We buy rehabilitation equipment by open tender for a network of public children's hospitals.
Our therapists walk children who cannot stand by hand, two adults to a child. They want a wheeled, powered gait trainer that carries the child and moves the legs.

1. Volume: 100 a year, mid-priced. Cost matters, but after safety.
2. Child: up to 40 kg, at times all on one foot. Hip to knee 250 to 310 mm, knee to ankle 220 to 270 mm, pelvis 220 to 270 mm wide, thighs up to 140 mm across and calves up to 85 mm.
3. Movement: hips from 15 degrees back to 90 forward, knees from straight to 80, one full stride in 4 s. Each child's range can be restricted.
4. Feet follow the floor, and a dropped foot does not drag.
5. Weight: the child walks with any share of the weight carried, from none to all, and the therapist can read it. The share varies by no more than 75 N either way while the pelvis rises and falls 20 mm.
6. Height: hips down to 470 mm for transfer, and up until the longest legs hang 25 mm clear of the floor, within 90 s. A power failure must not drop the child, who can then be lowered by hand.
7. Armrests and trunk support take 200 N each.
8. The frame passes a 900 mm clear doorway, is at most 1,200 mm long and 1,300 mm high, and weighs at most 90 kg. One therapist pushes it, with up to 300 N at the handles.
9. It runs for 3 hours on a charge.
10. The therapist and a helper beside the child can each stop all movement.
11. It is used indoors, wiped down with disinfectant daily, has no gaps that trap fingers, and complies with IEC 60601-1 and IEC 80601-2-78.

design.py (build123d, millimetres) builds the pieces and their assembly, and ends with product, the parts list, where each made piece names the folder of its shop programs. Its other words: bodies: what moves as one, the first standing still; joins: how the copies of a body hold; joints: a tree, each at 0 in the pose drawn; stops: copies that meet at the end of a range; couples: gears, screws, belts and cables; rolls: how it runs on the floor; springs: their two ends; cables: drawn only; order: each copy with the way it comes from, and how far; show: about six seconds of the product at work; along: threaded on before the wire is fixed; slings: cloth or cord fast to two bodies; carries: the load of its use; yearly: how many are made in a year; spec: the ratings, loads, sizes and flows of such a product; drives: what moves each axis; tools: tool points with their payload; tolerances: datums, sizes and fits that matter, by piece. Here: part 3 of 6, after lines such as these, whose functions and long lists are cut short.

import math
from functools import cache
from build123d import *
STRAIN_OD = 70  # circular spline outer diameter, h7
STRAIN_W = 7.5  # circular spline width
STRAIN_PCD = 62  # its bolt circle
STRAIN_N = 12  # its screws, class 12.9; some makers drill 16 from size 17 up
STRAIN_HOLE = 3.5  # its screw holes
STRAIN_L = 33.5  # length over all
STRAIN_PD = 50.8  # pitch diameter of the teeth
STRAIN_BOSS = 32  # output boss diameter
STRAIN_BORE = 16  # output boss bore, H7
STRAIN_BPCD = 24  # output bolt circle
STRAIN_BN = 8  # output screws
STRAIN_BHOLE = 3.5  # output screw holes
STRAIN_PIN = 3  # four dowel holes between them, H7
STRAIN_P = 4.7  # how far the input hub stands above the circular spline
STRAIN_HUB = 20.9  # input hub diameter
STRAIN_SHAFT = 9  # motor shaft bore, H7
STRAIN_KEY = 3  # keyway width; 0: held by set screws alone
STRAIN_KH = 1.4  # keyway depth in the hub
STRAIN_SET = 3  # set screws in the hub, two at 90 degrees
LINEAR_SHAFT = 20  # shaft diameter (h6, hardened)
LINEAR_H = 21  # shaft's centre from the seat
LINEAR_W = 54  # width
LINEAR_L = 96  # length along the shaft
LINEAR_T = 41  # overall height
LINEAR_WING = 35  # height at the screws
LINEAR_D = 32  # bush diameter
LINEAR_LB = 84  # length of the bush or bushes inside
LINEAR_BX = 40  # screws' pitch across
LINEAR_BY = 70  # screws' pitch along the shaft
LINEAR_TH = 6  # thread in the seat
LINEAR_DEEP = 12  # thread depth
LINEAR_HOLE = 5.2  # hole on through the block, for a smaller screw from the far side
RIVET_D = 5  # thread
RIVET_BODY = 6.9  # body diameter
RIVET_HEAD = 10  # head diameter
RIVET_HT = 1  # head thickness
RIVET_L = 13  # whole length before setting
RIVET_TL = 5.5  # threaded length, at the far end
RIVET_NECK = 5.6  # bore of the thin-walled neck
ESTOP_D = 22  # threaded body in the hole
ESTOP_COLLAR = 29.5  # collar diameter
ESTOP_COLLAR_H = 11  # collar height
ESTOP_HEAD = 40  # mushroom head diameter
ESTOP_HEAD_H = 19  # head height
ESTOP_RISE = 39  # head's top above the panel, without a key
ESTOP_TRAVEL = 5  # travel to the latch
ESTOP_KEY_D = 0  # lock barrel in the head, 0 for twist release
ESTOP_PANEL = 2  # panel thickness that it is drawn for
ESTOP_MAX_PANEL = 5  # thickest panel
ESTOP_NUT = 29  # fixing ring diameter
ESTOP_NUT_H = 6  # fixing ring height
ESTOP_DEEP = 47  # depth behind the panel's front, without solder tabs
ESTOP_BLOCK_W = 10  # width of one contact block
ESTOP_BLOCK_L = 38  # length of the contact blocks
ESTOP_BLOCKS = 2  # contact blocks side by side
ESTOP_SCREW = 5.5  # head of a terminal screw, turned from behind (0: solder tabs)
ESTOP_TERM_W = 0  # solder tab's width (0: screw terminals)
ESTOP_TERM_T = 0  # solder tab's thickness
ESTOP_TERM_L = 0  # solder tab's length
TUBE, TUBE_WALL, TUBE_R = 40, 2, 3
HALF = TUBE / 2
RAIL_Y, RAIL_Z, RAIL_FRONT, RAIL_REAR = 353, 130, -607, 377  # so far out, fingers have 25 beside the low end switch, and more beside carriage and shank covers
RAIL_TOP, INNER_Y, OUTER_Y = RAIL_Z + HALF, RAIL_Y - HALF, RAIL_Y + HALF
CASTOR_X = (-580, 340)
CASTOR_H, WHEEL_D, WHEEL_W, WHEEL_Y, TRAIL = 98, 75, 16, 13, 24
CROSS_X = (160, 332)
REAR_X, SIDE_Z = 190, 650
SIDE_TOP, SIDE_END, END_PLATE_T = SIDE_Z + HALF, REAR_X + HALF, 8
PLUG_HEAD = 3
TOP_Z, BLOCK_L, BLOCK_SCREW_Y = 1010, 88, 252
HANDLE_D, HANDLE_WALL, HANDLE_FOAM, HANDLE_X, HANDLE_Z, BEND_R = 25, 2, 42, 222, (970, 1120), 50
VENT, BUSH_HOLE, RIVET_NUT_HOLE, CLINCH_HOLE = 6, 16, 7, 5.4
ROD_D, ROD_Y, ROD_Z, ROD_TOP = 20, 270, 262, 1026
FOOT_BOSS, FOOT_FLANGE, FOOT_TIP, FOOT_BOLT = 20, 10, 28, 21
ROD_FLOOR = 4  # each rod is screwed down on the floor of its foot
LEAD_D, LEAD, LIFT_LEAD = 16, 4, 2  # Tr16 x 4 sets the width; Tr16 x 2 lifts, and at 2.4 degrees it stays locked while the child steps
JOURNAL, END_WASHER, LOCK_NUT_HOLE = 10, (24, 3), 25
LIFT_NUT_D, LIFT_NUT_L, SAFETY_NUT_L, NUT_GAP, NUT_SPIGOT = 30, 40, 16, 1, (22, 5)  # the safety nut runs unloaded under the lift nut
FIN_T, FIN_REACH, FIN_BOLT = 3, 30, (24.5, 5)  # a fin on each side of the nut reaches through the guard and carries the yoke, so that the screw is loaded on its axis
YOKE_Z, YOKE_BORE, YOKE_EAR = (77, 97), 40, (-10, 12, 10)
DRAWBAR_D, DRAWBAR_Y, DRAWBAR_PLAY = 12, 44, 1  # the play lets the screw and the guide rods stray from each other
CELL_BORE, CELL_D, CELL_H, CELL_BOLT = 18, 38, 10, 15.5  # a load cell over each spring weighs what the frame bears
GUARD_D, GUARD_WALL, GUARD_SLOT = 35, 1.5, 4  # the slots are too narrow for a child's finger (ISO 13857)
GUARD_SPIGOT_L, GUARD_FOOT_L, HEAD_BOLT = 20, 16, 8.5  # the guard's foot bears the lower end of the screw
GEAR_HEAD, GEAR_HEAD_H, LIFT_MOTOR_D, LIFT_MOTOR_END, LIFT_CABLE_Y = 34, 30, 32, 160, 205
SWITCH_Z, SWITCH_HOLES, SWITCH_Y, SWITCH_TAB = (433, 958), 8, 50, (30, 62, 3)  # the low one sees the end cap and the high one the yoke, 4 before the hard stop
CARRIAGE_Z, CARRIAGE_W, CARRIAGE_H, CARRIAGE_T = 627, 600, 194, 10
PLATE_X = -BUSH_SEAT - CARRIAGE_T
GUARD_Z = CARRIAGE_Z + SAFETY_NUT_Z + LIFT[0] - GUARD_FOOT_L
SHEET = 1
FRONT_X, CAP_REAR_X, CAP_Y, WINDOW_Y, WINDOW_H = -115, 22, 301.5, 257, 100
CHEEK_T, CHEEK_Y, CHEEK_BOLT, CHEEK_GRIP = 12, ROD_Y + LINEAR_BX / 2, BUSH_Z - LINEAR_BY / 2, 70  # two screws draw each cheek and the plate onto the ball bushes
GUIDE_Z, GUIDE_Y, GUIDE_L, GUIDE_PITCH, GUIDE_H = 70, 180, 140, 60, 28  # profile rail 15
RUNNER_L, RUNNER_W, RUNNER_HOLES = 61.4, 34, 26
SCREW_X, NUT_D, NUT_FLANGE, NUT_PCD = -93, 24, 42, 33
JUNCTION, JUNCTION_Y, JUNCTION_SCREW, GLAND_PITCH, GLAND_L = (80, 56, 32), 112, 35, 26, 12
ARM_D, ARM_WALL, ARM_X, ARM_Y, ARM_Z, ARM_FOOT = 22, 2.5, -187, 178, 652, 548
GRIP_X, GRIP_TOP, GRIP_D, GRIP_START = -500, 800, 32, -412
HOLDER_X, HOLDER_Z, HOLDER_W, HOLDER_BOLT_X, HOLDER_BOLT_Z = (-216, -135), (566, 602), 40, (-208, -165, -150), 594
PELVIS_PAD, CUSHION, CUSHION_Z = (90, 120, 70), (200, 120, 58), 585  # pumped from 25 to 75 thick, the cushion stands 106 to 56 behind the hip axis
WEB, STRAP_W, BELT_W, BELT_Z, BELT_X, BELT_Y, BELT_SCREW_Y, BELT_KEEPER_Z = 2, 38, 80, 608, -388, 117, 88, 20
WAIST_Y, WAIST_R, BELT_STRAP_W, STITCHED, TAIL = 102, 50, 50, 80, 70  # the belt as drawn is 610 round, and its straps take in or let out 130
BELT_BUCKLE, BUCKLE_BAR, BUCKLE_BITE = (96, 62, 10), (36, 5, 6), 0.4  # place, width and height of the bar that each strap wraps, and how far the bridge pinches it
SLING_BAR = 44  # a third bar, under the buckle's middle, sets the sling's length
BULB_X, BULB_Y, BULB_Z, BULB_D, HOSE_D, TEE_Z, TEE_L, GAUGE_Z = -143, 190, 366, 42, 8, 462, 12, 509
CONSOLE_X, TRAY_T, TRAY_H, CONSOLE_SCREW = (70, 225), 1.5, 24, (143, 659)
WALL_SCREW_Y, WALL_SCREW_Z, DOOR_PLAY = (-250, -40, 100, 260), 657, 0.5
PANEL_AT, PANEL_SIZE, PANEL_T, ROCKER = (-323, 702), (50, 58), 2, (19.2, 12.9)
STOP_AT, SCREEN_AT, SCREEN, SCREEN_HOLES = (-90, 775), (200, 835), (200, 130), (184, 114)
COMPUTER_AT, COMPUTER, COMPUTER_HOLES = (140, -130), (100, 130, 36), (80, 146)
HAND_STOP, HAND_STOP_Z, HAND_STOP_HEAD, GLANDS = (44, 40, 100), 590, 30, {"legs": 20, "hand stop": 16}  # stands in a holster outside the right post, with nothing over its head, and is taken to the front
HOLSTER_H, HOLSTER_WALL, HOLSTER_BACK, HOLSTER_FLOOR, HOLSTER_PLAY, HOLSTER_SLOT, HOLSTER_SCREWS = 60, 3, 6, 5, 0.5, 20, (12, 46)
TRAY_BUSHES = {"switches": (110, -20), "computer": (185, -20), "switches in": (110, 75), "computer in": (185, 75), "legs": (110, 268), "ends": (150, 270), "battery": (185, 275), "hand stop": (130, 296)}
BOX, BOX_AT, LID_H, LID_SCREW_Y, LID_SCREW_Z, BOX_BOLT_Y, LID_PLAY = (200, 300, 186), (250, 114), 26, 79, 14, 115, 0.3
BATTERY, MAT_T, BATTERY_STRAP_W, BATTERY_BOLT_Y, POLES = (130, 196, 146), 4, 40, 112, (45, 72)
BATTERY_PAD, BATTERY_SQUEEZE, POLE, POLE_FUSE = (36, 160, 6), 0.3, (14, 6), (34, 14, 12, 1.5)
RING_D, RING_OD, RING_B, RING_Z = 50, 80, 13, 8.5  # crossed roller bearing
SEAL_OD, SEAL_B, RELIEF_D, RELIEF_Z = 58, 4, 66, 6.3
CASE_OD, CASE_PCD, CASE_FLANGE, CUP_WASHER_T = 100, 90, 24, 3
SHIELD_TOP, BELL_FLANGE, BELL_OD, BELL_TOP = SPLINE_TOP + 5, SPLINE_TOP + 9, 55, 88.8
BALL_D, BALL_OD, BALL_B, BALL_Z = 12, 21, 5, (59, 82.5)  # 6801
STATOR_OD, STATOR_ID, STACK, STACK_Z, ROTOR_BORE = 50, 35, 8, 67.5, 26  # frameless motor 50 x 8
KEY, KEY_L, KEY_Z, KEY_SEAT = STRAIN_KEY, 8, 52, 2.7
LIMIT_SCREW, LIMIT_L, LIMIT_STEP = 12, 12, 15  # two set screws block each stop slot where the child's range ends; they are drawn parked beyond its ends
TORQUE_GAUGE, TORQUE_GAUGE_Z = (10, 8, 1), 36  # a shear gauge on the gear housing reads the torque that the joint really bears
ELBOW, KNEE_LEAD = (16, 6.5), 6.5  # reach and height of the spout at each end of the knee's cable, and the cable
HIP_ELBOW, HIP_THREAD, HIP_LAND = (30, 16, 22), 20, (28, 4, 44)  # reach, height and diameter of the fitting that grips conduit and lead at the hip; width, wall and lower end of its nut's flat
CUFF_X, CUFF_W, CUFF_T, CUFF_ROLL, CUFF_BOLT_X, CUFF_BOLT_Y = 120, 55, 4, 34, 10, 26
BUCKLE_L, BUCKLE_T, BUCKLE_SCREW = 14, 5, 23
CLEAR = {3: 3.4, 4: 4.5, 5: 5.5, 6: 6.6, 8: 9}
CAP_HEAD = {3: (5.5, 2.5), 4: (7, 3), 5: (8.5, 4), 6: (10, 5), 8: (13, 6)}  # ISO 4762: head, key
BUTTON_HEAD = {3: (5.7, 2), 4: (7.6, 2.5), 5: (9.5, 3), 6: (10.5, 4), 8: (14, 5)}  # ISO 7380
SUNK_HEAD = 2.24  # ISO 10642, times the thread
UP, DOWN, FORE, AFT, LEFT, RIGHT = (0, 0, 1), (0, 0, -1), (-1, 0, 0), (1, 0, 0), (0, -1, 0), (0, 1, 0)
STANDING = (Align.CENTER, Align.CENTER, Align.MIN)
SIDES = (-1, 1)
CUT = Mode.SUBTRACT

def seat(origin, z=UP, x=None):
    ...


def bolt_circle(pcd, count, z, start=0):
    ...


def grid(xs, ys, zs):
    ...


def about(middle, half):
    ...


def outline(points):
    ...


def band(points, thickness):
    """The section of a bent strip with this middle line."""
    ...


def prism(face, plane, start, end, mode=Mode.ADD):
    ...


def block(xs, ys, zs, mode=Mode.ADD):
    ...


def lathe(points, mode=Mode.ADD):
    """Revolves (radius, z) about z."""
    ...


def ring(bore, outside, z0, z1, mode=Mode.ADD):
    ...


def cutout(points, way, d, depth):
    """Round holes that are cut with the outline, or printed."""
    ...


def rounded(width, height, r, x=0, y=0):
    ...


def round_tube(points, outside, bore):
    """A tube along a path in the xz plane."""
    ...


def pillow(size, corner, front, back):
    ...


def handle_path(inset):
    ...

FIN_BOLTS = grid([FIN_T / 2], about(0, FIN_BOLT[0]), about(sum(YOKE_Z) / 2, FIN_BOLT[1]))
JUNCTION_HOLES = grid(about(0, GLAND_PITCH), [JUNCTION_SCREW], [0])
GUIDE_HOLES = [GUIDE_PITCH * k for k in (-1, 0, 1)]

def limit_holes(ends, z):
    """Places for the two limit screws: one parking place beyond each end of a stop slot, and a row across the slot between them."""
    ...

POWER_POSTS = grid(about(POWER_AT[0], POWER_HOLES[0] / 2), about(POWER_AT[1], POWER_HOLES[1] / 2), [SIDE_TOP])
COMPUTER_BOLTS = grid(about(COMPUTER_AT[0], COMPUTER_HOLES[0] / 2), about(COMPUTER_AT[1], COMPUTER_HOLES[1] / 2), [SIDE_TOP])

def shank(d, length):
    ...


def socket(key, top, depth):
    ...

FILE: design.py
def make_cap_screw(d, length):
    head, key = CAP_HEAD[d]
    with BuildPart() as screw:
        lathe([*shank(d, length), (d / 2, 0), (head / 2, 0), (head / 2, d, -0.1 * d), (0, d)])
        socket(key, d, 0.55 * d)
    return screw.part


def make_button_screw(d, length):
    (head, key), high = BUTTON_HEAD[d], 0.55 * d
    with BuildPart() as screw:
        lathe([*shank(d, length), (d / 2, 0), (head / 2, 0), (head / 2, 0.15 * high), (0.45 * head, 0.4 * high), (0.35 * head, 0.75 * high), (0.24 * head, high), (0, high)])
        socket(key, high, 0.6 * high)
    return screw.part


def make_countersunk_screw(d, length):
    head = SUNK_HEAD * d
    with BuildPart() as screw:
        lathe([*shank(d, length), (d / 2, (d - head) / 2), (head / 2, 0), (0, 0)])
        socket(BUTTON_HEAD[d][1], 0, 0.4 * d)
    return screw.part


def make_set_screw(d, length):
    with BuildPart() as screw:
        lathe([*shank(d, length), (d / 2, 0), (0, 0)])
        socket(d / 2, 0, 0.52 * d)
    return screw.part


def make_dowel(d, length):
    with BuildPart() as pin:
        lathe([(0, 0), (d / 2, 0, -0.1 * d), (d / 2, length, -0.1 * d), (0, length)])
    return pin.part


def make_sleeve(bore, outside, length):
    with BuildPart() as sleeve:
        ring(bore, outside, 0, length)
    return sleeve.part


def make_flanged_sleeve(bore, outside, length, flange, flange_t):
    """Bushes, grommets and clinch nuts: the flange stands on z = 0, the sleeve hangs below."""
    with BuildPart() as bush:
        lathe([(bore / 2, -length), (outside / 2, -length, -0.2), (outside / 2, 0), (flange / 2, 0), (flange / 2, flange_t), (bore / 2, flange_t)])
    return bush.part


def make_lock_nut():
    with BuildPart() as nut:
        with BuildSketch():
            RegularPolygon(8, 6, major_radius=False)
        extrude(amount=8)
        ring(JOURNAL, 15, 8, 10)
        cutout([(0, 0, 0)], UP, JOURNAL, 10)
    return nut.part


def make_circlip(groove, outside, t):
    with BuildPart() as clip:
        ring(groove, outside, -t, 0)
        block((0, outside), about(0, groove / 14), (-t, 0), CUT)
    return clip.part


def make_key():
    with BuildPart() as key:
        with BuildSketch(Plane.ZX.offset(KEY_SEAT)):
            with Locations((KEY_Z, 0)):
                SlotOverall(KEY_L, KEY)
        extrude(amount=KEY)
    return key.part


def make_nut(d, flats, high):
    with BuildPart() as nut:
        with BuildSketch():
            RegularPolygon(flats / 2, 6, major_radius=False)
            Circle(d / 2, mode=CUT)
        extrude(amount=high)
    return nut.part


def make_star_knob(d, stud, thread):
    """DIN 6336; with no stud it is the handwheel, with a bore and a set screw's thread."""
    hub, high = 0.38 * d, 0.65 * d
    with BuildPart() as knob:
        with BuildSketch(Plane.XY.offset(high / 2)) as star:
            Circle(d / 2)
            with PolarLocations(d * 0.56, 7):
                Circle(d * 0.15, mode=CUT)
            fillet(star.vertices(), d * 0.06)
        extrude(amount=high / 2)
        fillet(knob.edges().group_by(Axis.Z)[-1], d * 0.04)
        Cylinder(hub / 2, high / 2, align=STANDING)
        if stud:
            lathe([*shank(thread, stud), (thread / 2, 0), (0, 0)])
        else:
            cutout([(0, 0, 0)], UP, thread, 22)
            cutout([(0, 0, 10)], AFT, 6, hub)
    return knob.part


# ---- Bought: frame
def make_tube_plug():
    inside = TUBE - 2 * TUBE_WALL
    with BuildPart() as plug:
        prism(rounded(TUBE, TUBE, TUBE_R), Plane.XY, 0, PLUG_HEAD)
        fillet(plug.edges().group_by(Axis.Z)[-1], 1.2)
        prism(rounded(inside - 2.4, inside - 2.4, 1), Plane.XY, -13, 0)
        for z in (-3, -7, -11):
            prism(rounded(inside, inside, 1), Plane.XY, z, z + 1)
        prism(rounded(inside - 6, inside - 6, 1), Plane.XY, -13, 0, CUT)
    return plug.part


def make_round_plug(d, wall):
    """Its ribs are 3% over the tube's bore."""
    bore = d - 2 * wall
    with BuildPart() as plug:
        lathe([(0, 2), (d / 2, 2, 1), (d / 2, 0), (bore / 2 - 1, 0), (bore / 2 - 1, -10, -0.6), (bore / 2 - 2.5, -10), (bore / 2 - 2.5, 0), (0, 0)])
        for z in (-3, -6, -9):
            ring(bore - 3, 1.03 * bore, z, z + 1)
    return plug.part


def make_hole_plug(d, high, wall=TUBE_WALL):
    r = d / 2
    with BuildPart() as plug:
        lathe([(0, high), (r + 2, high, 0.7 * high), (r + 2, 0), (r - 0.1, 0), (r - 0.1, -wall), (r + 0.4, -wall), (r - 0.4, -5), (r - 1, -5), (r - 1, high - 1, 0.5 * high), (0, high - 1)])
    return plug.part


AXLE = (TRAIL, 0, WHEEL_D / 2 - CASTOR_H)


def make_castor_stem():
    with BuildPart() as stem:
        lathe([(0, 15), (6, 15, -0.6), (6, 0), (13, 0), (13, -3), (22, -3, 2), (22, -14, 2), (6, -14), (6, -40), (0, -40)])
    return stem.part


def make_castor_body():
    with BuildPart() as body:
        lathe([(0, -14.3), (19, -14.3), (19, -23), (WHEEL_Y - 0.6, -24), (WHEEL_Y - 0.6, -62, 6), (0, -62)])
        with Locations(seat(AXLE, RIGHT)):
            Cylinder(WHEEL_D / 2 - 2, 2 * WHEEL_Y - 1)
            Cylinder(4.05, 2 * WHEEL_Y, mode=CUT)
        cutout([(0, 0, -40.3)], UP, 12.1, 30)
    return body.part


def make_castor_pedal():
    r = WHEEL_D / 2 - 2
    with BuildPart() as pedal:
        with BuildSketch(Plane.XZ):
            with Locations((AXLE[0], AXLE[2])):
                Circle(r + 5)
                Circle(r, mode=CUT)
            add(outline([(TRAIL, AXLE[2]), (TRAIL + 45, AXLE[2] + 30), (TRAIL + 45, AXLE[2] - 36)]), mode=Mode.INTERSECT)
        extrude(amount=WHEEL_Y - 1, both=True)
        prism(outline([(TRAIL + r + 3, -18, 2), (TRAIL + r + 20, -18, 14), (TRAIL + r + 20, 18, 14), (TRAIL + r + 3, 18, 2)]), Plane.XY, AXLE[2] - 8, AXLE[2] - 2)
    return pedal.part


def make_castor_wheels():
    face = WHEEL_Y + WHEEL_W
    half = [(4, WHEEL_Y), (WHEEL_D / 2 - 5, WHEEL_Y), (WHEEL_D / 2 - 5, face), (14, face + 1.4), (14, face + 0.4), (13, face + 0.4), (13, face + 1.6), (0, face + 2)]  # with the seam of the hub cap
    with BuildPart() as twins:
        lathe([(r, -z) for r, z in half[::-1]] + half)
    return twins.part


def make_castor_tyre():
    with BuildPart() as tyre:
        lathe([(WHEEL_D / 2 - 5, 0), (WHEEL_D / 2, 0, 3), (WHEEL_D / 2, WHEEL_W, 3), (WHEEL_D / 2 - 5, WHEEL_W)])
    return tyre.part


def make_handle_foam():
    with BuildPart() as foam:
        round_tube(handle_path(1), HANDLE_FOAM, HANDLE_D - 0.8)
    return foam.part


def make_arm_grip():
    x, top = GRIP_X - ARM_X, GRIP_TOP - ARM_Z
    with BuildPart() as grip:
        round_tube([(GRIP_START - ARM_X, 0), (x, 0, BEND_R), (x, top - 5)], GRIP_D, ARM_D - 0.7)
        revolve(Pos(x, 0, top) * (Plane.XZ * outline([(0, -5), (GRIP_D / 2, -5), (GRIP_D / 2, 0, 4), (0, 0)])), axis=Axis((x, 0, 0), UP))
    return grip.part


# ---- Bought: lift and width
def make_guide_rod():
    r, length = ROD_D / 2 - 0.005, ROD_TOP - ROD_Z - ROD_FLOOR
    with BuildPart() as rod:
        lathe([(0, 20), (4, 20), (4, 0), (r, 0, -1), (r, length, -1), (0, length)])
    return rod.part


def make_profile_rail():
    half = [(7.5, 0), (7.5, 7), (5.5, 9), (5.5, 10), (7.5, 12), (7.5, 15)]
    with BuildPart() as rail:
        prism(outline(half + [(-y, z) for y, z in half[::-1]]), Plane.YZ, *about(0, GUIDE_L / 2))
        cutout(grid(GUIDE_HOLES, [0], [0]), UP, CLEAR[4], 15)
        cutout(grid(GUIDE_HOLES, [0], [15]), DOWN, 7.5, 5.3)
    return rail.part


RUNNER_THREADS = grid(about(0, RUNNER_HOLES / 2), about(0, RUNNER_HOLES / 2), [GUIDE_H])

def make_rail_block():
    half = [(7.55, 0), (7.55, 7), (5.55, 9), (5.55, 10), (7.55, 12), (7.55, 15.05)]
    with BuildPart() as runner:
        block(about(0, RUNNER_L / 2), about(0, RUNNER_W / 2), (4.3, GUIDE_H - 1))
        block(about(0, 19.7), about(0, RUNNER_W / 2), (4.3, GUIDE_H))
        prism(outline(half + [(-y, z) for y, z in half[::-1]]), Plane.YZ, -RUNNER_L, RUNNER_L, CUT)
        cutout(RUNNER_THREADS, DOWN, 4, 5)
    return runner.part


HEAD_Z = TOP_Z - HALF + TUBE_WALL
HEAD_THREADS = grid(about(0, HEAD_BOLT), about(0, HEAD_BOLT), [0])


def make_lift_motor():
    with BuildPart() as motor:
        prism(rounded(GEAR_HEAD, GEAR_HEAD, 2), Plane.XY, 0, GEAR_HEAD_H)
        with Locations(seat((0, GEAR_HEAD / 2, LIFT_MOTOR_D / 2 + 1), RIGHT)):
            Cylinder(LIFT_MOTOR_D / 2, LIFT_MOTOR_END - GEAR_HEAD / 2, align=STANDING)
        cutout([(0, 0, 0)], UP, 17.1, GEAR_HEAD_H)
        ring(17, 19.1, 10, 20, CUT)
        cutout(HEAD_THREADS, UP, 4, 9.5)
    return motor.part


def make_lift_motor_output():
    with BuildPart() as sleeve:
        ring(JOURNAL + 0.03, 17, 0.5, GEAR_HEAD_H + 1)
        ring(17, 19, 10.05, 19.95)
        block((4.02, 6), about(0, 3.2), (0.5, 24))  # flat that drives the screw
    return sleeve.part


def make_lift_screw():
    end, pin = GUARD_Z - HEAD_Z, JOURNAL / 2 - 0.02
    shoulder = end + GUARD_FOOT_L + 1
    with BuildPart() as screw:
        lathe([(0, end), (pin, end, -0.6), (pin, shoulder), (LEAD_D / 2, shoulder, -2), (LEAD_D / 2, 0.5), (JOURNAL / 2, 0.5), (JOURNAL / 2, 43, -0.6), (0, 43)])
        block((4, 6), about(0, 5), (0.5, 43), CUT)
        socket(5, 43, 8)  # with the cap off, a key lowers the child when the power is gone
    return screw.part


def make_lift_nut():
    """At its height on the carriage. Its fins keep it from turning; the safety nut's spigot sits in its underside."""
    (low, top), t = YOKE_Z, FIN_T / 2
    with BuildPart() as nut:
        prism(outline([(-t, low), (t, low), (t, top, t - 0.1), (-t, top, t - 0.1)]), Plane.XZ, -FIN_REACH, FIN_REACH)
        ring(LEAD_D, LIFT_NUT_D, top - LIFT_NUT_L, top)
        cutout([(0, 0, top)], DOWN, LEAD_D + 0.1, LIFT_NUT_L)
        cutout([(0, 0, top - LIFT_NUT_L)], UP, *NUT_SPIGOT)
        cutout(FIN_BOLTS, FORE, CLEAR[5], FIN_T)
    return nut.part


def make_safety_nut():
    with BuildPart() as nut:
        ring(LEAD_D + 0.1, LIFT_NUT_D, 0, SAFETY_NUT_L)
        for s in SIDES:
            block(about(0, FIN_T / 2), (s * (LEAD_D / 2 + 1), s * (GUARD_D / 2 + 1.5)), (0, SAFETY_NUT_L))
        ring(LEAD_D + 0.1, NUT_SPIGOT[0], SAFETY_NUT_L, SAFETY_NUT_L + NUT_SPIGOT[1])
    return nut.part


CELL_THREADS = grid([0], about(0, CELL_BOLT), [CELL_H])


def make_load_cell():
    """Its rim is screwed down; the load comes on its hub, at z = 0."""
    hub = CELL_BORE / 2 + 3.5
    with BuildPart() as cell:
        lathe([(CELL_BORE / 2, 0), (hub, 0), (hub, 1), (CELL_D / 2, 1, -0.5), (CELL_D / 2, CELL_H, -0.5), (hub, CELL_H), (hub, CELL_H - 1), (CELL_BORE / 2, CELL_H - 1)])
        cutout(CELL_THREADS, DOWN, 3, 6)
    return cell.part


GAUGE_R = STRAIN_OD / 2 + 3.01


def make_strain_gauge():
    """Lies on the gear housing, toward +x."""
    width, height, t = TORQUE_GAUGE
    with BuildPart() as gauge:
        ring(2 * GAUGE_R, 2 * (GAUGE_R + t), TORQUE_GAUGE_Z, TORQUE_GAUGE_Z + height)
        block((0, CASE_OD), about(0, width / 2), (0, BELL_TOP), Mode.INTERSECT)
    return gauge.part


def make_width_screw():
    """Left-hand thread toward -z, right-hand toward +z, where the handwheel sits."""
    r, shoulder = LEAD_D / 2, CHEEK_Y - CHEEK_T / 2 - 1.15
    crests = [point for z in range(140, 276, LEAD) for point in ((r, z), (r - 2, z + 0.55), (r - 2, z + 2), (r, z + 2.55))]
    with BuildPart() as screw:
        lathe([(0, -CARRIAGE_W / 2), (JOURNAL / 2 - 0.02, -CARRIAGE_W / 2, -0.5), (JOURNAL / 2 - 0.02, -shoulder), (r, -shoulder), *[(x, -z) for x, z in crests[::-1]], *crests,
               (r, shoulder), (JOURNAL / 2 - 0.02, shoulder), (JOURNAL / 2 - 0.02, CAP_Y + 24, -0.5), (0, CAP_Y + 24)])
        block((4, 6), about(0, 5), (CAP_Y + 7, CAP_Y + 24), CUT)
    return screw.part


def make_width_nut():
    with BuildPart() as nut:
        add(make_flanged_sleeve(LEAD_D + 0.1, NUT_D, 24, NUT_FLANGE, 6))
        cutout(bolt_circle(NUT_PCD, 4, 0, 45), UP, CLEAR[4], 6)
    return nut.part


def make_end_switch():
    with BuildPart() as switch:
        prism(rounded(26, 14, 1.5), Plane.XY, 0, 5.5)
        cutout(grid(about(0, SWITCH_HOLES), [0], [0]), UP, 3.2, 6)
        cutout(grid(about(0, SWITCH_HOLES), [0], [3]), UP, 6.2, 6)
    return switch.part


# ---- Bought: joint drive
def make_crossed_roller_outer_ring():
    p, h, c = 32.4, 3.5, RING_B / 2
    with BuildPart() as race:
        lathe([(p, 0), (RING_OD / 2, 0, -0.6), (RING_OD / 2, RING_B, -0.6), (p, RING_B), (p, c + h), (p + h, c), (p, c - h)])
    return race.part


def make_crossed_roller_inner_ring():
    p, h, c = 31.9, 3.5, RING_B / 2
    with BuildPart() as race:
        lathe([(RING_D / 2, 0, -0.6), (p, 0), (p, c - h), (p + 0.4, c - h), (p + 0.4 + h, c), (p + 0.4, c + h), (p, c + h), (p, RING_B), (RING_D / 2, RING_B, -0.6)])
    return race.part


def make_shaft_seal():
    with BuildPart() as seal:
        lathe([(SEAL_OD / 2, 0), (SEAL_OD / 2, SEAL_B, -0.4), (SEAL_OD / 2 - 1.2, SEAL_B), (SEAL_OD / 2 - 1.2, 1.2), (RING_D / 2 + 1.8, 1.2), (RING_D / 2 + 1, SEAL_B - 0.6), (RING_D / 2, SEAL_B - 1), (RING_D / 2 + 1, 0)])
    return seal.part


def make_stator():
    with BuildPart() as stack:
        ring(STATOR_ID, STATOR_OD, STACK_Z, STACK_Z + STACK)
        with Locations((0, 0, STACK_Z)):
            with PolarLocations(STATOR_ID / 2, 18):
                Box(2.4, 1.2, STACK, align=STANDING, mode=CUT)
    return stack.part


def make_windings():
    outer, inner = STATOR_OD / 2 - 1.6, STATOR_ID / 2 + 1.3
    with BuildPart() as windings:
        for face, end in ((STACK_Z, STACK_Z - 4), (STACK_Z + STACK, STACK_Z + STACK + 4)):
            lathe([(inner, face), (outer, face), (outer, end, -1.2), (inner, end, -1.2)])
    return windings.part


def make_rotor():
    with BuildPart() as rotor:
        ring(ROTOR_BORE, STATOR_ID - 1.2, STACK_Z - 2, STACK_Z + STACK + 2)
        with Locations((0, 0, STACK_Z - 2)):
            with PolarLocations(STATOR_ID / 2 - 0.6, 20):
                Box(3, 0.5, STACK + 4, align=STANDING, mode=CUT)
    return rotor.part


def make_ball_bearing_outer_ring():
    with BuildPart() as race:
        lathe([(7.5, 0.3), (9.3, 0.3), (9.3, 0), (BALL_OD / 2, 0, -0.2), (BALL_OD / 2, BALL_B, -0.2), (9.3, BALL_B), (9.3, BALL_B - 0.3), (7.5, BALL_B - 0.3)])
    return race.part


# ---- Bought: harness and electrics
def make_cam_buckle():
    """Bridges the strap, which runs along y; its lever squeezes the strap against the cuff."""
    with BuildPart() as buckle:
        prism(rounded(CUFF_W, BUCKLE_L, 3), Plane.XY, 0, BUCKLE_T)
        block(about(0, STRAP_W / 2 + 0.5), about(0, BUCKLE_L), (0, WEB), CUT)
        prism(rounded(STRAP_W - 6, 20, 4, 0, 3), Plane.XY, BUCKLE_T, BUCKLE_T + 3)  # lever
        cutout(grid(about(0, BUCKLE_SCREW), [0], [0]), UP, CLEAR[3], BUCKLE_T)
    return buckle.part


def make_belt_buckle():
    """Each strap comes up inside a bar, wraps it, and is pinched under the bridge; the sling's bar lies toward +y."""
    (length, width, high), (bar, bar_w, bar_h) = BELT_BUCKLE, BUCKLE_BAR
    webbing = about(0, BELT_STRAP_W / 2 + 0.5)
    with BuildPart() as buckle:
        prism(rounded(length, width, 8), Plane.XY, 0, high)
        prism(rounded(width, SLING_BAR + length / 2 - bar, 8, 0, (SLING_BAR + length / 2 - bar) / 2), Plane.XY, 0, high)
        block(about(8, 0.3), about(0, width / 2), (high - 1, high), CUT)  # the halves meet here
        prism(rounded(24, 10, 4, -8, -width / 2), Plane.XY, 0, high, CUT)  # release key
        for way, place in ((FORE, bar), (AFT, bar), (RIGHT, SLING_BAR)):
            plan, section = Plane((0, 0, 0), way, UP), Plane((0, 0, 0), way, Vector(way).cross(Vector(UP)))
            for start, end, top in ((place - bar_w / 2 - WEB - 0.5, place + length / 2 - bar - 6, high), (place, place + length / 2 - bar, bar_h + WEB - BUCKLE_BITE)):
                prism(outline([(start, webbing[0]), (end, webbing[0]), (end, webbing[1]), (start, webbing[1])]), plan, 0, top, CUT)
            prism(rounded(bar_w, bar_h, WEB, place, bar_h / 2), section, *webbing)
    return buckle.part


def make_air_cushion():
    with BuildPart() as cushion:
        pillow(CUSHION, 40, 36, 12)
    return cushion.part


def make_bulb():
    r = BULB_D / 2
    with BuildPart() as bulb:
        with BuildSketch(Plane.XZ):
            with BuildLine():
                Spline((6, 40), (13, 28), (r, -2), (16, -26), (6, -38))
                Polyline((6, -38), (6, -47), (0, -47), (0, -35))
                Spline((0, -35), (13, -25), (r - 3, -2), (10, 27), (4, 36))
                Polyline((4, 36), (4, 40), (6, 40))
            make_face()
        revolve(axis=Axis.Z)
    return bulb.part


def make_bulb_valve():
    with BuildPart() as valve:
        lathe([(1.5, 36), (4, 36), (4, 40), (5.5, 40), (5.5, 58), (2, 60), (2, 70), (1.5, 70)])
        with Locations(seat((-4, 0, 52), FORE)):
            Cylinder(5, 7, align=STANDING)  # release screw
    return valve.part


def make_bulb_hose():
    """With a tee for the cushion; it is closed above the gauge, and ends in a barbed peg."""
    tee, top = TEE_Z - BULB_Z, HOLDER_Z[0] + 14 - BULB_Z
    with BuildPart() as hose:
        lathe([(0, 60), (HOSE_D / 2, 60), (HOSE_D / 2, top, -0.6), (0, top)])
        ring(4, HOSE_D + 4, tee - 6, tee + 30)
        for z in (top - 4, top - 8, top - 12):
            ring(4, HOSE_D + 0.6, z, z + 1.5)
        with Locations(seat((0, 0, tee), FORE)):
            Cylinder(3.5, TEE_L, align=STANDING)
        cutout([(0, 0, 60)], UP, 4, GAUGE_Z - BULB_Z - 55)
        cutout([(0, 0, tee)], FORE, 3, TEE_L)
    return hose.part


def make_gauge():
    """Bezel of the cuff gauge; it sits on the hose and faces -y."""
    with BuildPart() as gauge:
        Cylinder(7, 12)
        with Locations(seat((0, -4, 0), LEFT)):
            Cylinder(12, 6, align=STANDING)
        cutout([(0, -10, 0)], RIGHT, 18, 2)
        Cylinder(HOSE_D / 2, 30, mode=CUT)
    return gauge.part


POLE_TOPS = grid(about(0, POLES[0]), [POLES[1]], [BATTERY[2] + POLE[1]])


def make_battery():
    with BuildPart() as battery:
        prism(rounded(*BATTERY[:2], 6), Plane.XY, 0, BATTERY[2])
        with Locations(grid(about(0, POLES[0]), [POLES[1]], [BATTERY[2]])):
            Cylinder(POLE[0] / 2, POLE[1], align=STANDING)
        cutout(POLE_TOPS, DOWN, 6, 12)
    return battery.part


def make_charge_socket():
    with BuildPart() as plug:
        lathe([(0, -14), (BUSH_HOLE / 2, -14), (BUSH_HOLE / 2, 0), (9.5, 0), (9.5, 2), (7.5, 2), (7.5, 8), (6, 8), (6, 1), (0, 1)])
    return plug.part


def make_fuse_holder():
    """Its tab is bolted on the battery's pole, at the origin."""
    length, width, high, tab = POLE_FUSE
    start = POLE[0] / 2 + 2
    with BuildPart() as holder:
        prism(rounded(2 * start + 2, POLE[0] - 2, 4, 2), Plane.XY, 0, tab)
        prism(rounded(length, width, 2, start + length / 2), Plane.XY, -high / 3, 2 * high / 3)
        cutout([(0, 0, 0)], UP, CLEAR[6], tab)
    return holder.part


def make_cable_clip():
    """Sticks on z = 0; the cable runs along y, under the hook."""
    with BuildPart() as clip:
        prism(rounded(19, 16, 2), Plane.XY, 0, 1)
        prism(band([(-6.2, 1), (-6.2, 8.2, 2), (6.2, 8.2, 2), (6.2, 3)], 1.2), Plane.XZ, -4, 4)
    return clip.part


def make_cable_elbow():
    """Snaps into a wall at z = 0, and grips a cable that comes in along x."""
    with BuildPart() as elbow:
        lathe([(0, -5), (BUSH_HOLE / 2, -5, -0.2), (BUSH_HOLE / 2, 0), (9.5, 0), (9.5, 1.5), (6, 1.5), (6, ELBOW[1] + 5, 3), (0, ELBOW[1] + 5)])
        with Locations(seat((0, 0, ELBOW[1]), AFT)):
            Cylinder(KNEE_LEAD / 2 + 1.3, ELBOW[0], align=STANDING)
    return elbow.part


def make_conduit_elbow():
    """Its thread passes a wall at z = 0; the spout, along x, locks on the conduit and clamps the lead inside it."""
    (reach, high, d), r = HIP_ELBOW, HIP_THREAD / 2
    with BuildPart() as elbow:
        lathe([(0, -10), (r, -10, -0.4), (r, 0), (r + 2.5, 0), (r + 2.5, 3), (d / 2 - 1, 3), (d / 2 - 1, high + d / 2 - 1, 8), (0, high + d / 2 - 1)])
        with Locations(seat((0, 0, high), AFT)):
            Cylinder(d / 2 - 1.5, reach, align=STANDING)
        with Locations(seat((reach, 0, high), FORE)):
            Cylinder(d / 2, 14, align=STANDING)  # clamping nut
    return elbow.part


def make_cable_gland(thread, bore):
    r = thread / 2
    with BuildPart() as gland:
        lathe([(bore / 2, -8), (r, -8, -0.4), (r, 0), (r + 3, 0), (r + 3, 5), (r + 1, 5), (r + 1, 9), (r + 2, 9), (r + 2, 25, 4), (bore / 2, 25)])
    return gland.part


def make_hand_stop_case():
    """Stands on z = 0, with the two lift keys toward -x."""
    deep, wide, high = HAND_STOP
    with BuildPart() as case:
        prism(rounded(deep, wide, 8), Plane.XY, 0, high)
        with Locations([seat((-deep / 2, 0, z), FORE) for z in (35, 65)]):
            Cylinder(8, 2, align=STANDING)
        cutout([(0, 0, high)], DOWN, 16.3, 2 * ESTOP_TRAVEL + 2)
    return case.part


def make_hand_stop_head():
    with BuildPart() as head:
        lathe([(0, -5), (8, -5), (8, 8), (HAND_STOP_HEAD / 2, 8, 1), (HAND_STOP_HEAD / 2, 20, 7), (0, 20)])
    return head.part


def make_computer():
    with BuildPart() as computer:
        prism(rounded(*COMPUTER[:2], 4), Plane.XY, 0, COMPUTER[2])
        prism(rounded(COMPUTER[0], COMPUTER_HOLES[1] + 14, 4), Plane.XY, 0, 2)
        for k in range(-4, 5):
            block(about(10 * k, 2.5), about(0, COMPUTER[1]), (COMPUTER[2] - 6, COMPUTER[2]), CUT)
        cutout(grid(about(0, COMPUTER_HOLES[0] / 2), about(0, COMPUTER_HOLES[1] / 2), [0]), UP, CLEAR[4], 2)
    return computer.part


SCREEN_THREADS = grid(about(0, SCREEN_HOLES[0] / 2), about(0, SCREEN_HOLES[1] / 2), [0])


def make_touch_screen():
    with BuildPart() as screen:
        prism(rounded(*SCREEN, 6), Plane.XY, 0, 10)
        prism(rounded(SCREEN[0] - 32, SCREEN[1] - 32, 3), Plane.XY, -24, 0)
        prism(rounded(156, 88, 1), Plane.XY, 9, 10, CUT)
        cutout(SCREEN_THREADS, UP, 4, 8)
    return screen.part


def make_rocker_switch():
    with BuildPart() as switch:
        block(about(0, ROCKER[0] / 2), about(0, ROCKER[1] / 2), (-11, 0))
        block(about(0, 10.5), about(0, 7.5), (0, 2))
        prism(outline([(-8, 2), (8, 2), (8, 5), (-8, 2.4)]), Plane.XZ, -5, 5)
        for s in SIDES:
            block(about(s * 3.5, 0.4), about(0, 2.4), (-17, -11))
    return switch.part


def make_junction_box():
    with BuildPart() as box:
        prism(rounded(*JUNCTION[:2], 4), Plane.XY, 0, JUNCTION[2])
        prism(rounded(JUNCTION[0], 20, 4, 0, JUNCTION_SCREW - 4), Plane.XY, 0, 3)
        cutout(JUNCTION_HOLES, UP, CLEAR[4], 3)
        with Locations([seat((k * GLAND_PITCH, -JUNCTION[1] / 2, JUNCTION[2] / 2), LEFT) for k in (-1, 0, 1)]):
            Cylinder(11, GLAND_L, align=STANDING)
    return box.part


# ---- Bought: catalogue units
def make_strain_circular_spline():
    with BuildPart() as ring:
        Cylinder(STRAIN_OD / 2, STRAIN_W, align=(Align.CENTER, Align.CENTER, Align.MIN))
        chamfer(ring.edges().filter_by(GeomType.CIRCLE), 0.01 * STRAIN_OD)
        Hole(0.501 * STRAIN_PD)
        with PolarLocations(STRAIN_PCD / 2, STRAIN_N):
            Hole(STRAIN_HOLE / 2)
    return ring.part


def make_strain_flexspline():
    r, t = 0.4965 * STRAIN_PD, 0.012 * STRAIN_PD  # outside radius and wall of the cup
    low, b = STRAIN_P + STRAIN_W - STRAIN_L, STRAIN_BOSS / 2
    with BuildPart() as cup:
        with BuildSketch(Plane.XZ):
            with BuildLine():
                Polyline((0, low), (b, low), (b, low + t / 2), (r - 4 * t, low + t / 2), (r - t / 2, low + 4 * t), (r - t / 2, -t), (r, 0), (r, STRAIN_W),
                         (r - 1.5 * t, STRAIN_W), (r - 1.5 * t, -t), (r - 1.5 * t, low + 4.5 * t), (r - 4.5 * t, low + 1.5 * t), (b, low + 1.5 * t), (b, low + 7 * t), (0, low + 7 * t), close=True)
            make_face()
        revolve(axis=Axis.Z)
        Hole(STRAIN_BORE / 2)
        with PolarLocations(STRAIN_BPCD / 2, STRAIN_BN):
            Hole(STRAIN_BHOLE / 2)
        with PolarLocations(STRAIN_BPCD / 2, 4, 22.5):
            Hole(STRAIN_PIN / 2 + 0.005)
    return cup.part


def make_strain_wave_generator():
    ball, mid = 0.07 * STRAIN_PD, 0.41 * STRAIN_PD
    up = (Align.CENTER, Align.CENTER, Align.MAX)
    with BuildPart() as plug:
        with Locations((0, 0, STRAIN_W - 0.3)):
            Cylinder(0.475 * STRAIN_PD, STRAIN_W - 0.3, align=up)
        with BuildSketch(Plane.XY.offset(STRAIN_W)):  # gap between the races, where the balls show
            Circle(mid + 0.4 * ball)
            Circle(mid - 0.4 * ball, mode=Mode.SUBTRACT)
        extrude(amount=-STRAIN_W / 2, mode=Mode.SUBTRACT)
        with Locations((0, 0, STRAIN_W / 2)):
            with PolarLocations(mid, 23):
                Sphere(ball / 2)
        with Locations((0, 0, STRAIN_W + STRAIN_P)):
            Cylinder(STRAIN_HUB / 2, STRAIN_W + STRAIN_P, align=up)
            Hole(STRAIN_SHAFT / 2)
            if STRAIN_KEY:
                with Locations((0, STRAIN_SHAFT / 4 + STRAIN_KH / 2, 0)):
                    Box(STRAIN_KEY, STRAIN_SHAFT / 2 + STRAIN_KH, 3 * (STRAIN_W + STRAIN_P), mode=Mode.SUBTRACT)
        with Locations(Location((0, -STRAIN_HUB / 4, STRAIN_W + STRAIN_P / 2), (90, 0, 0)), Location((STRAIN_HUB / 4, 0, STRAIN_W + STRAIN_P / 2), (0, 90, 0))):
            Cylinder(STRAIN_SET / 2, STRAIN_HUB / 2, mode=Mode.SUBTRACT)
    return plug.part


def make_linear_block():
    with BuildPart() as block:
        with BuildSketch(Plane.XZ):  # an extrusion: two wings and a raised middle over the bush
            with BuildLine():
                Polyline((0, 0), (LINEAR_W / 2, 0), (LINEAR_W / 2, LINEAR_WING), (LINEAR_D * 0.45, LINEAR_WING), (LINEAR_D * 0.35, LINEAR_T), (0, LINEAR_T), close=True)
            make_face()
            mirror(about=Plane.YZ)
        extrude(amount=LINEAR_L / 2, both=True)
        with Locations(Location((0, 0, LINEAR_H), (90, 0, 0))):
            Cylinder(LINEAR_D / 2, LINEAR_L, mode=Mode.SUBTRACT)
            Cylinder(LINEAR_D / 2, LINEAR_LB)  # the bush, held by a retaining ring at each end
            Cylinder(LINEAR_D * 0.3 + LINEAR_SHAFT * 0.2, LINEAR_LB, mode=Mode.SUBTRACT)
            Cylinder(LINEAR_D * 0.3 + LINEAR_SHAFT * 0.2, LINEAR_LB - LINEAR_D * 0.06)
            Cylinder(LINEAR_SHAFT / 2 + 0.02, LINEAR_L, mode=Mode.SUBTRACT)
        with GridLocations(LINEAR_BX, LINEAR_BY, 2, 2):
            Cylinder(LINEAR_HOLE / 2, LINEAR_T, align=(Align.CENTER, Align.CENTER, Align.MIN), mode=Mode.SUBTRACT)
            Cylinder(LINEAR_TH / 2, LINEAR_DEEP, align=(Align.CENTER, Align.CENTER, Align.MIN), mode=Mode.SUBTRACT)
    return block.part


def make_rivet_nut():
    with BuildPart() as nut:
        Cylinder(RIVET_HEAD / 2, RIVET_HT, align=(Align.CENTER, Align.CENTER, Align.MIN))
        Cylinder(RIVET_BODY / 2, RIVET_L - RIVET_HT, align=(Align.CENTER, Align.CENTER, Align.MAX))
        chamfer(nut.faces().sort_by(Axis.Z)[0].edges(), 0.4)
        with Locations((0, 0, (RIVET_HT - RIVET_L) / 2 - 0.3)):
            with PolarLocations(RIVET_BODY / 2, 24):  # straight knurl
                Box(0.3, 0.06 * RIVET_BODY, RIVET_L - RIVET_HT - 0.6, mode=Mode.SUBTRACT)
        Cylinder(RIVET_D / 2, 3 * RIVET_L, mode=Mode.SUBTRACT)
        with Locations((0, 0, RIVET_HT - RIVET_L + RIVET_TL)):  # the neck that folds
            Cylinder(RIVET_NECK / 2, RIVET_L, align=(Align.CENTER, Align.CENTER, Align.MIN), mode=Mode.SUBTRACT)
    return nut.part


def make_estop_body():
    with BuildPart() as body:
        Cylinder(ESTOP_COLLAR / 2, ESTOP_COLLAR_H, align=(Align.CENTER, Align.CENTER, Align.MIN))
        fillet(body.edges().group_by(Axis.Z)[-1], 1.2)
        Cylinder(ESTOP_D / 2, ESTOP_MAX_PANEL + ESTOP_NUT_H + 2, rotation=(180, 0, 0), align=(Align.CENTER, Align.CENTER, Align.MIN))
        with Locations((0, 0, ESTOP_COLLAR_H)):
            Cylinder(0.41 * ESTOP_D + 0.15, 2 * ESTOP_TRAVEL + 2, mode=Mode.SUBTRACT)  # the head's stem slides here
    return body.part


def make_estop_head():
    with BuildPart() as head:
        with Locations((0, 0, ESTOP_RISE - ESTOP_HEAD_H / 2)):
            Cylinder(ESTOP_HEAD / 2, ESTOP_HEAD_H)
        fillet(head.edges().group_by(Axis.Z)[-1], 0.5 * ESTOP_HEAD_H)
        fillet(head.edges().group_by(Axis.Z)[0], 1.5)
        with Locations((0, 0, ESTOP_COLLAR_H - 0.8)):
            Cylinder(0.41 * ESTOP_D, ESTOP_RISE - ESTOP_COLLAR_H - 2, align=(Align.CENTER, Align.CENTER, Align.MIN))
        if ESTOP_KEY_D:
            with Locations((0, 0, ESTOP_RISE - 1)):
                Cylinder(ESTOP_KEY_D / 2, 5, align=(Align.CENTER, Align.CENTER, Align.MIN))
            with Locations((0, 0, ESTOP_RISE + 4)):
                Box(2, 0.55 * ESTOP_KEY_D, 6, mode=Mode.SUBTRACT)  # keyway
        else:
            with BuildSketch(Plane.XY.offset(ESTOP_RISE)):  # arrows that show the way to turn
                for a in (0, 120, 240):
                    SlotArc(CenterArc((0, 0), 0.19 * ESTOP_HEAD, a, 60), 0.035 * ESTOP_HEAD)
                    with Locations(Location((0.19 * ESTOP_HEAD * math.cos(math.radians(a)), 0.19 * ESTOP_HEAD * math.sin(math.radians(a)), 0), (0, 0, a + 30))):
                        RegularPolygon(0.07 * ESTOP_HEAD, 3)
            extrude(amount=-0.7, mode=Mode.SUBTRACT)
    return head.part


def make_estop_nut():
    with BuildPart() as nut:
        with Locations((0, 0, -ESTOP_PANEL - ESTOP_NUT_H / 2)):
            Cylinder(ESTOP_NUT / 2, ESTOP_NUT_H)
            with PolarLocations(ESTOP_NUT / 2, 12):
                Cylinder(0.05 * ESTOP_NUT, ESTOP_NUT_H, mode=Mode.SUBTRACT)
            Cylinder(ESTOP_D / 2, ESTOP_NUT_H, mode=Mode.SUBTRACT)
    return nut.part


def make_estop_contacts():
    top = -ESTOP_MAX_PANEL - ESTOP_NUT_H - 2
    with BuildPart() as contacts:
        with Locations((0, 0, top - 3)):
            Box(ESTOP_COLLAR, ESTOP_COLLAR, 6)  # coupling on the body's end
        fillet(contacts.edges().filter_by(Axis.Z), 2)
        with Locations((0, 0, (top - 6 - ESTOP_DEEP) / 2)):
            with GridLocations(ESTOP_BLOCK_W, 0, ESTOP_BLOCKS, 1):
                Box(ESTOP_BLOCK_W - 0.3, ESTOP_BLOCK_L, ESTOP_DEEP + top - 6)
        if ESTOP_SCREW:
            with GridLocations(ESTOP_BLOCK_W, ESTOP_BLOCK_L, ESTOP_BLOCKS, 2):
                with Locations((0, 0, 8 - ESTOP_DEEP)):
                    Box(4.5, 12, 4.5, mode=Mode.SUBTRACT)  # the wire goes in at the block's end
            with GridLocations(ESTOP_BLOCK_W, ESTOP_BLOCK_L - 10, ESTOP_BLOCKS, 2):
                with Locations((0, 0, -ESTOP_DEEP)):
                    Cylinder(ESTOP_SCREW / 2 + 0.5, 6, mode=Mode.SUBTRACT)
                with Locations((0, 0, 2.2 - ESTOP_DEEP)):
                    Cylinder(ESTOP_SCREW / 2, 2.4)  # terminal screw, sunk
                with Locations((0, 0, 1 - ESTOP_DEEP)):
                    Box(ESTOP_SCREW, 1, 1.6, mode=Mode.SUBTRACT)
        else:
            with Locations((0, 0, -ESTOP_DEEP - ESTOP_TERM_L / 2)):
                with GridLocations(ESTOP_BLOCK_W, ESTOP_BLOCK_L - 1.6 * ESTOP_TERM_W, ESTOP_BLOCKS, 2):
                    Box(ESTOP_TERM_W, ESTOP_TERM_T, ESTOP_TERM_L)
    return contacts.part


# ---- Where each copy stands, what it moves with, and when it is fitted
PLACES, BODIES, SCREWS = {}, {"frame": []}, {}
order, joins, joints, couples, stops, springs, slings, drives, wheels = ([] for _ in range(9))
WORLD = Location()
STANDARD = {"Cap screw": "ISO4762", "Button screw": "ISO7380", "Countersunk screw": "ISO10642", "Set screw": "ISO4026"}


def at(frame, point):
    return [round(v, 4) for v in (frame * Pos(*point)).position]


def toward(frame, way):
    return [round(v, 6) for v in (frame * Pos(*way)).position - frame.position]


def put(piece, body, place):
    PLACES.setdefault(piece, []).append(place)
    copy = f"{piece}-{len(PLACES[piece])}"
    BODIES.setdefault(body, []).append(copy)
    return copy


def step(steps, copies, way=None, travel=0, frame=WORLD, **more):
    steps.append({"put": copies if isinstance(copies, list) else [copies], **({"from": toward(frame, way), "travel": travel} if way else {}), **more})


def fit(steps, piece, body, place, way=None, travel=0, frame=WORLD, to=(), by="press", **more):
    """Places one copy, fits it from one way, and joins it to others."""
    copy = put(piece, body, frame * place)
    step(steps, copy, way, travel, frame, **more)
    joins.extend([copy, other, by] for other in to)
    return copy


def insert(steps, piece, body, points, way, host, frame=WORLD, by="press", travel=20):
    copies = [put(piece, body, frame * seat(point, way)) for point in points]
    step(steps, copies, way, travel, frame)
    joins.extend([copy, host, by] for copy in copies)
    return copies


def fasten(steps, kind, d, length, body, points, way, frame=WORLD, travel=0, setting=False):
    """Screws whose heads bear at the points and look along way."""
    piece = f"{kind} M{d}x{length}" + ", nylon patch" * (kind == BUTTON and d > 3 and not setting or d == LIMIT_SCREW)
    SCREWS[piece] = {"bought": f"{STANDARD[kind]} M{d}x{length}", "finish": "blackened steel" if (kind, d) == (CAP, 3) else "stainless steel"}  # class 12.9 in the gear sets
    copies = [put(piece, body, frame * seat(point, way)) for point in points]
    step(steps, copies, way, travel or length + 2, frame)
    return copies


def group(steps, name, inner, way=None, travel=0, frame=WORLD, **more):
    order.append({"group": name, "steps": inner})
    step(steps, "@" + name, way, travel, frame, **more)


def hinge(name, on, moves, point, axis, **more):
    joints.append({"name": name, "type": "hinge", "on": on, "moves": moves, "at": point, "axis": axis, **more})


def slide(name, on, moves, point, axis, travel, **more):
    joints.append({"name": name, "type": "slide", "on": on, "moves": moves, "at": point, "axis": axis, "range": list(travel), **more})


CAP, BUTTON, SUNK = "Cap screw", "Button screw", "Countersunk screw"  # screws without a patch get threadlocker, unless they hold a cover or a setting
NAME = {-1: "left", 1: "right"}
CONSOLE, BATTERY_BOX = Pos(CONSOLE_X[0], 0, SIDE_TOP), Pos(*BOX_AT, RAIL_TOP + 1)
PLUS_POLE = BATTERY_BOX * Pos(0, 0, SHEET + MAT_T) * Pos(*POLE_TOPS[1])
STOP_BUTTON = seat((CONSOLE_X[1], *STOP_AT), AFT, RIGHT)
HAND_STOP_AT = seat((0, OUTER_Y + RIVET_HT + HOLSTER_BACK + HOLSTER_PLAY + HAND_STOP[0] / 2, HAND_STOP_Z), UP, LEFT)
CARRIAGE = seat((PLATE_X, 0, CARRIAGE_Z), AFT, RIGHT)
DRAWBARS = {s: Pos(0, s * DRAWBAR_Y, CARRIAGE_Z) for s in SIDES}


def turned(side, axis=Axis.Z):
    """Turns a piece of the right side half round for the left."""
    return Location((0, 0, 0), axis.direction, 180) if side < 0 else WORLD

def lay_out_frame():
    """The welded base (MIG, in a jig) with what is pressed and screwed into it."""
    weld = lambda *a, **k: fit(order, *a, by="weld", **k)
    rails = {-1: fit(order, "Rail", "frame", Pos(0, -RAIL_Y, RAIL_Z))}
    members = [weld("Cross member", "frame", Pos(x, 0, RAIL_Z), UP, 60, to=[rails[-1]]) for x in CROSS_X]
    rails[1] = weld("Rail", "frame", Pos(0, RAIL_Y, RAIL_Z), RIGHT, 60, to=members)
    posts, side_rails, pads, ends = {}, {}, {}, {}
    for s in SIDES:
        y = s * RAIL_Y
        for x in CASTOR_X:
            pads[s, x] = weld("Castor pad", "frame", Pos(x, y, CASTOR_H), DOWN, 20, to=[rails[s]])
        posts[s] = weld(f"{NAME[s].title()} post", "frame", Pos(0, y, RAIL_TOP), UP, 60, to=[rails[s]])
        weld("Rod pad", "frame", seat((0, s * INNER_Y, ROD_Z + FOOT_BOSS / 2), (0, -s, 0), AFT), (0, -s, 0), 30, to=[posts[s]])
        rear = weld("Rear post", "frame", Pos(REAR_X, y, RAIL_TOP), UP, 60, to=[rails[s]])
        side_rails[s] = weld("Side rail", "frame", Pos(0, y, SIDE_Z), UP, 150, to=[posts[s], rear])
        ends[s] = weld("Rail end plate", "frame", seat((SIDE_END, y, SIDE_Z), AFT, RIGHT), AFT, 30, to=[side_rails[s]])
    tray = weld("Console tray", "frame", CONSOLE, UP, 130, to=side_rails.values())
    for member, x in zip(members, CROSS_X):
        insert(order, "Rivet nut M5", "frame", grid([x], about(BOX_AT[1], BOX_BOLT_Y), [RAIL_TOP]), UP, member, by="crimp")
    for s in SIDES:
        y = s * RAIL_Y
        insert(order, "Rivet nut M5", "frame", [(CONSOLE_SCREW[0], s * OUTER_Y, CONSOLE_SCREW[1])], (0, s, 0), side_rails[s], by="crimp")
        fit(order, "Tube plug", "frame", seat((RAIL_FRONT, y, RAIL_Z), FORE, RIGHT), FORE, 30, to=[rails[s]])
        fit(order, "Tube plug", "frame", seat((RAIL_REAR, y, RAIL_Z), AFT, RIGHT), AFT, 30, to=[rails[s]])
        fasten(order, "Set screw", 8, 30, "frame", [(SIDE_END + END_PLATE_T + 20, y, SIDE_Z)], AFT)
        fit(order, "Push grip", "frame", seat((SIDE_END + END_PLATE_T, y, SIDE_Z), AFT), AFT, 40)
    insert(order, "Rivet nut M5", "frame", [(0, OUTER_Y, HAND_STOP_Z + z) for z in HOLSTER_SCREWS], RIGHT, posts[1], by="crimp")
    insert(order, "Clinch nut M4", "frame", grid([CONSOLE_X[1] - SHEET - TRAY_T], WALL_SCREW_Y, [WALL_SCREW_Z]), FORE, tray, travel=5)
    insert(order, "Clinch nut M4", "frame", [(x, y, z - TRAY_T) for x, y, z in COMPUTER_BOLTS], DOWN, tray, travel=30)
    posts_in = [put("Standoff M3x10", "frame", Pos(x, y, z - TRAY_T)) for x, y, z in POWER_POSTS]
    step(order, posts_in, DOWN, 40)
    joins.extend([copy, tray, "press"] for copy in posts_in)
    insert(order, "Snap bush", "frame", [(*p, SIDE_TOP) for name, p in TRAY_BUSHES.items() if name not in GLANDS], UP, tray)
    for name, thread in GLANDS.items():
        gland = Pos(*TRAY_BUSHES[name], SIDE_TOP)
        fit(order, f"Cable gland M{thread}", "frame", WORLD, UP, 20, gland)
        fit(order, f"Cable gland nut M{thread}", "frame", Pos(0, 0, -TRAY_T - 4), DOWN, 40, gland)


def lay_out_castors():
    for s, x, end, swivel in ((-1, CASTOR_X[0], "front", 188), (1, CASTOR_X[0], "front", 205), (-1, CASTOR_X[1], "rear", -20), (1, CASTOR_X[1], "rear", 0)):
        name, place = f"{NAME[s]} {end}", Pos(x, s * RAIL_Y, CASTOR_H) * Rot(0, 0, swivel)
        parts = [put("Castor stem", "frame", place), put("Castor body", f"{name} castor", place), put("Castor pedal", f"{name} castor", place)]
        parts.append(put("Castor wheels", f"{name} wheels", place * seat(AXLE, RIGHT)))
        parts += [put("Castor tyre", f"{name} wheels", place * seat((TRAIL, way[1] * WHEEL_Y, AXLE[2]), way)) for way in (LEFT, RIGHT)]
        step(order, parts, DOWN, 30)
        hinge(f"{name} swivel", "frame", f"{name} castor", at(place, (0, 0, 0)), UP)
        hinge(f"{name} wheel", f"{name} castor", f"{name} wheels", at(place, AXLE), toward(place, RIGHT))
        wheels.append([f"{name} wheel", parts[-1]])


def parked(slot, z):
    first, *_, last = limit_holes(slot, z)
    return first, last
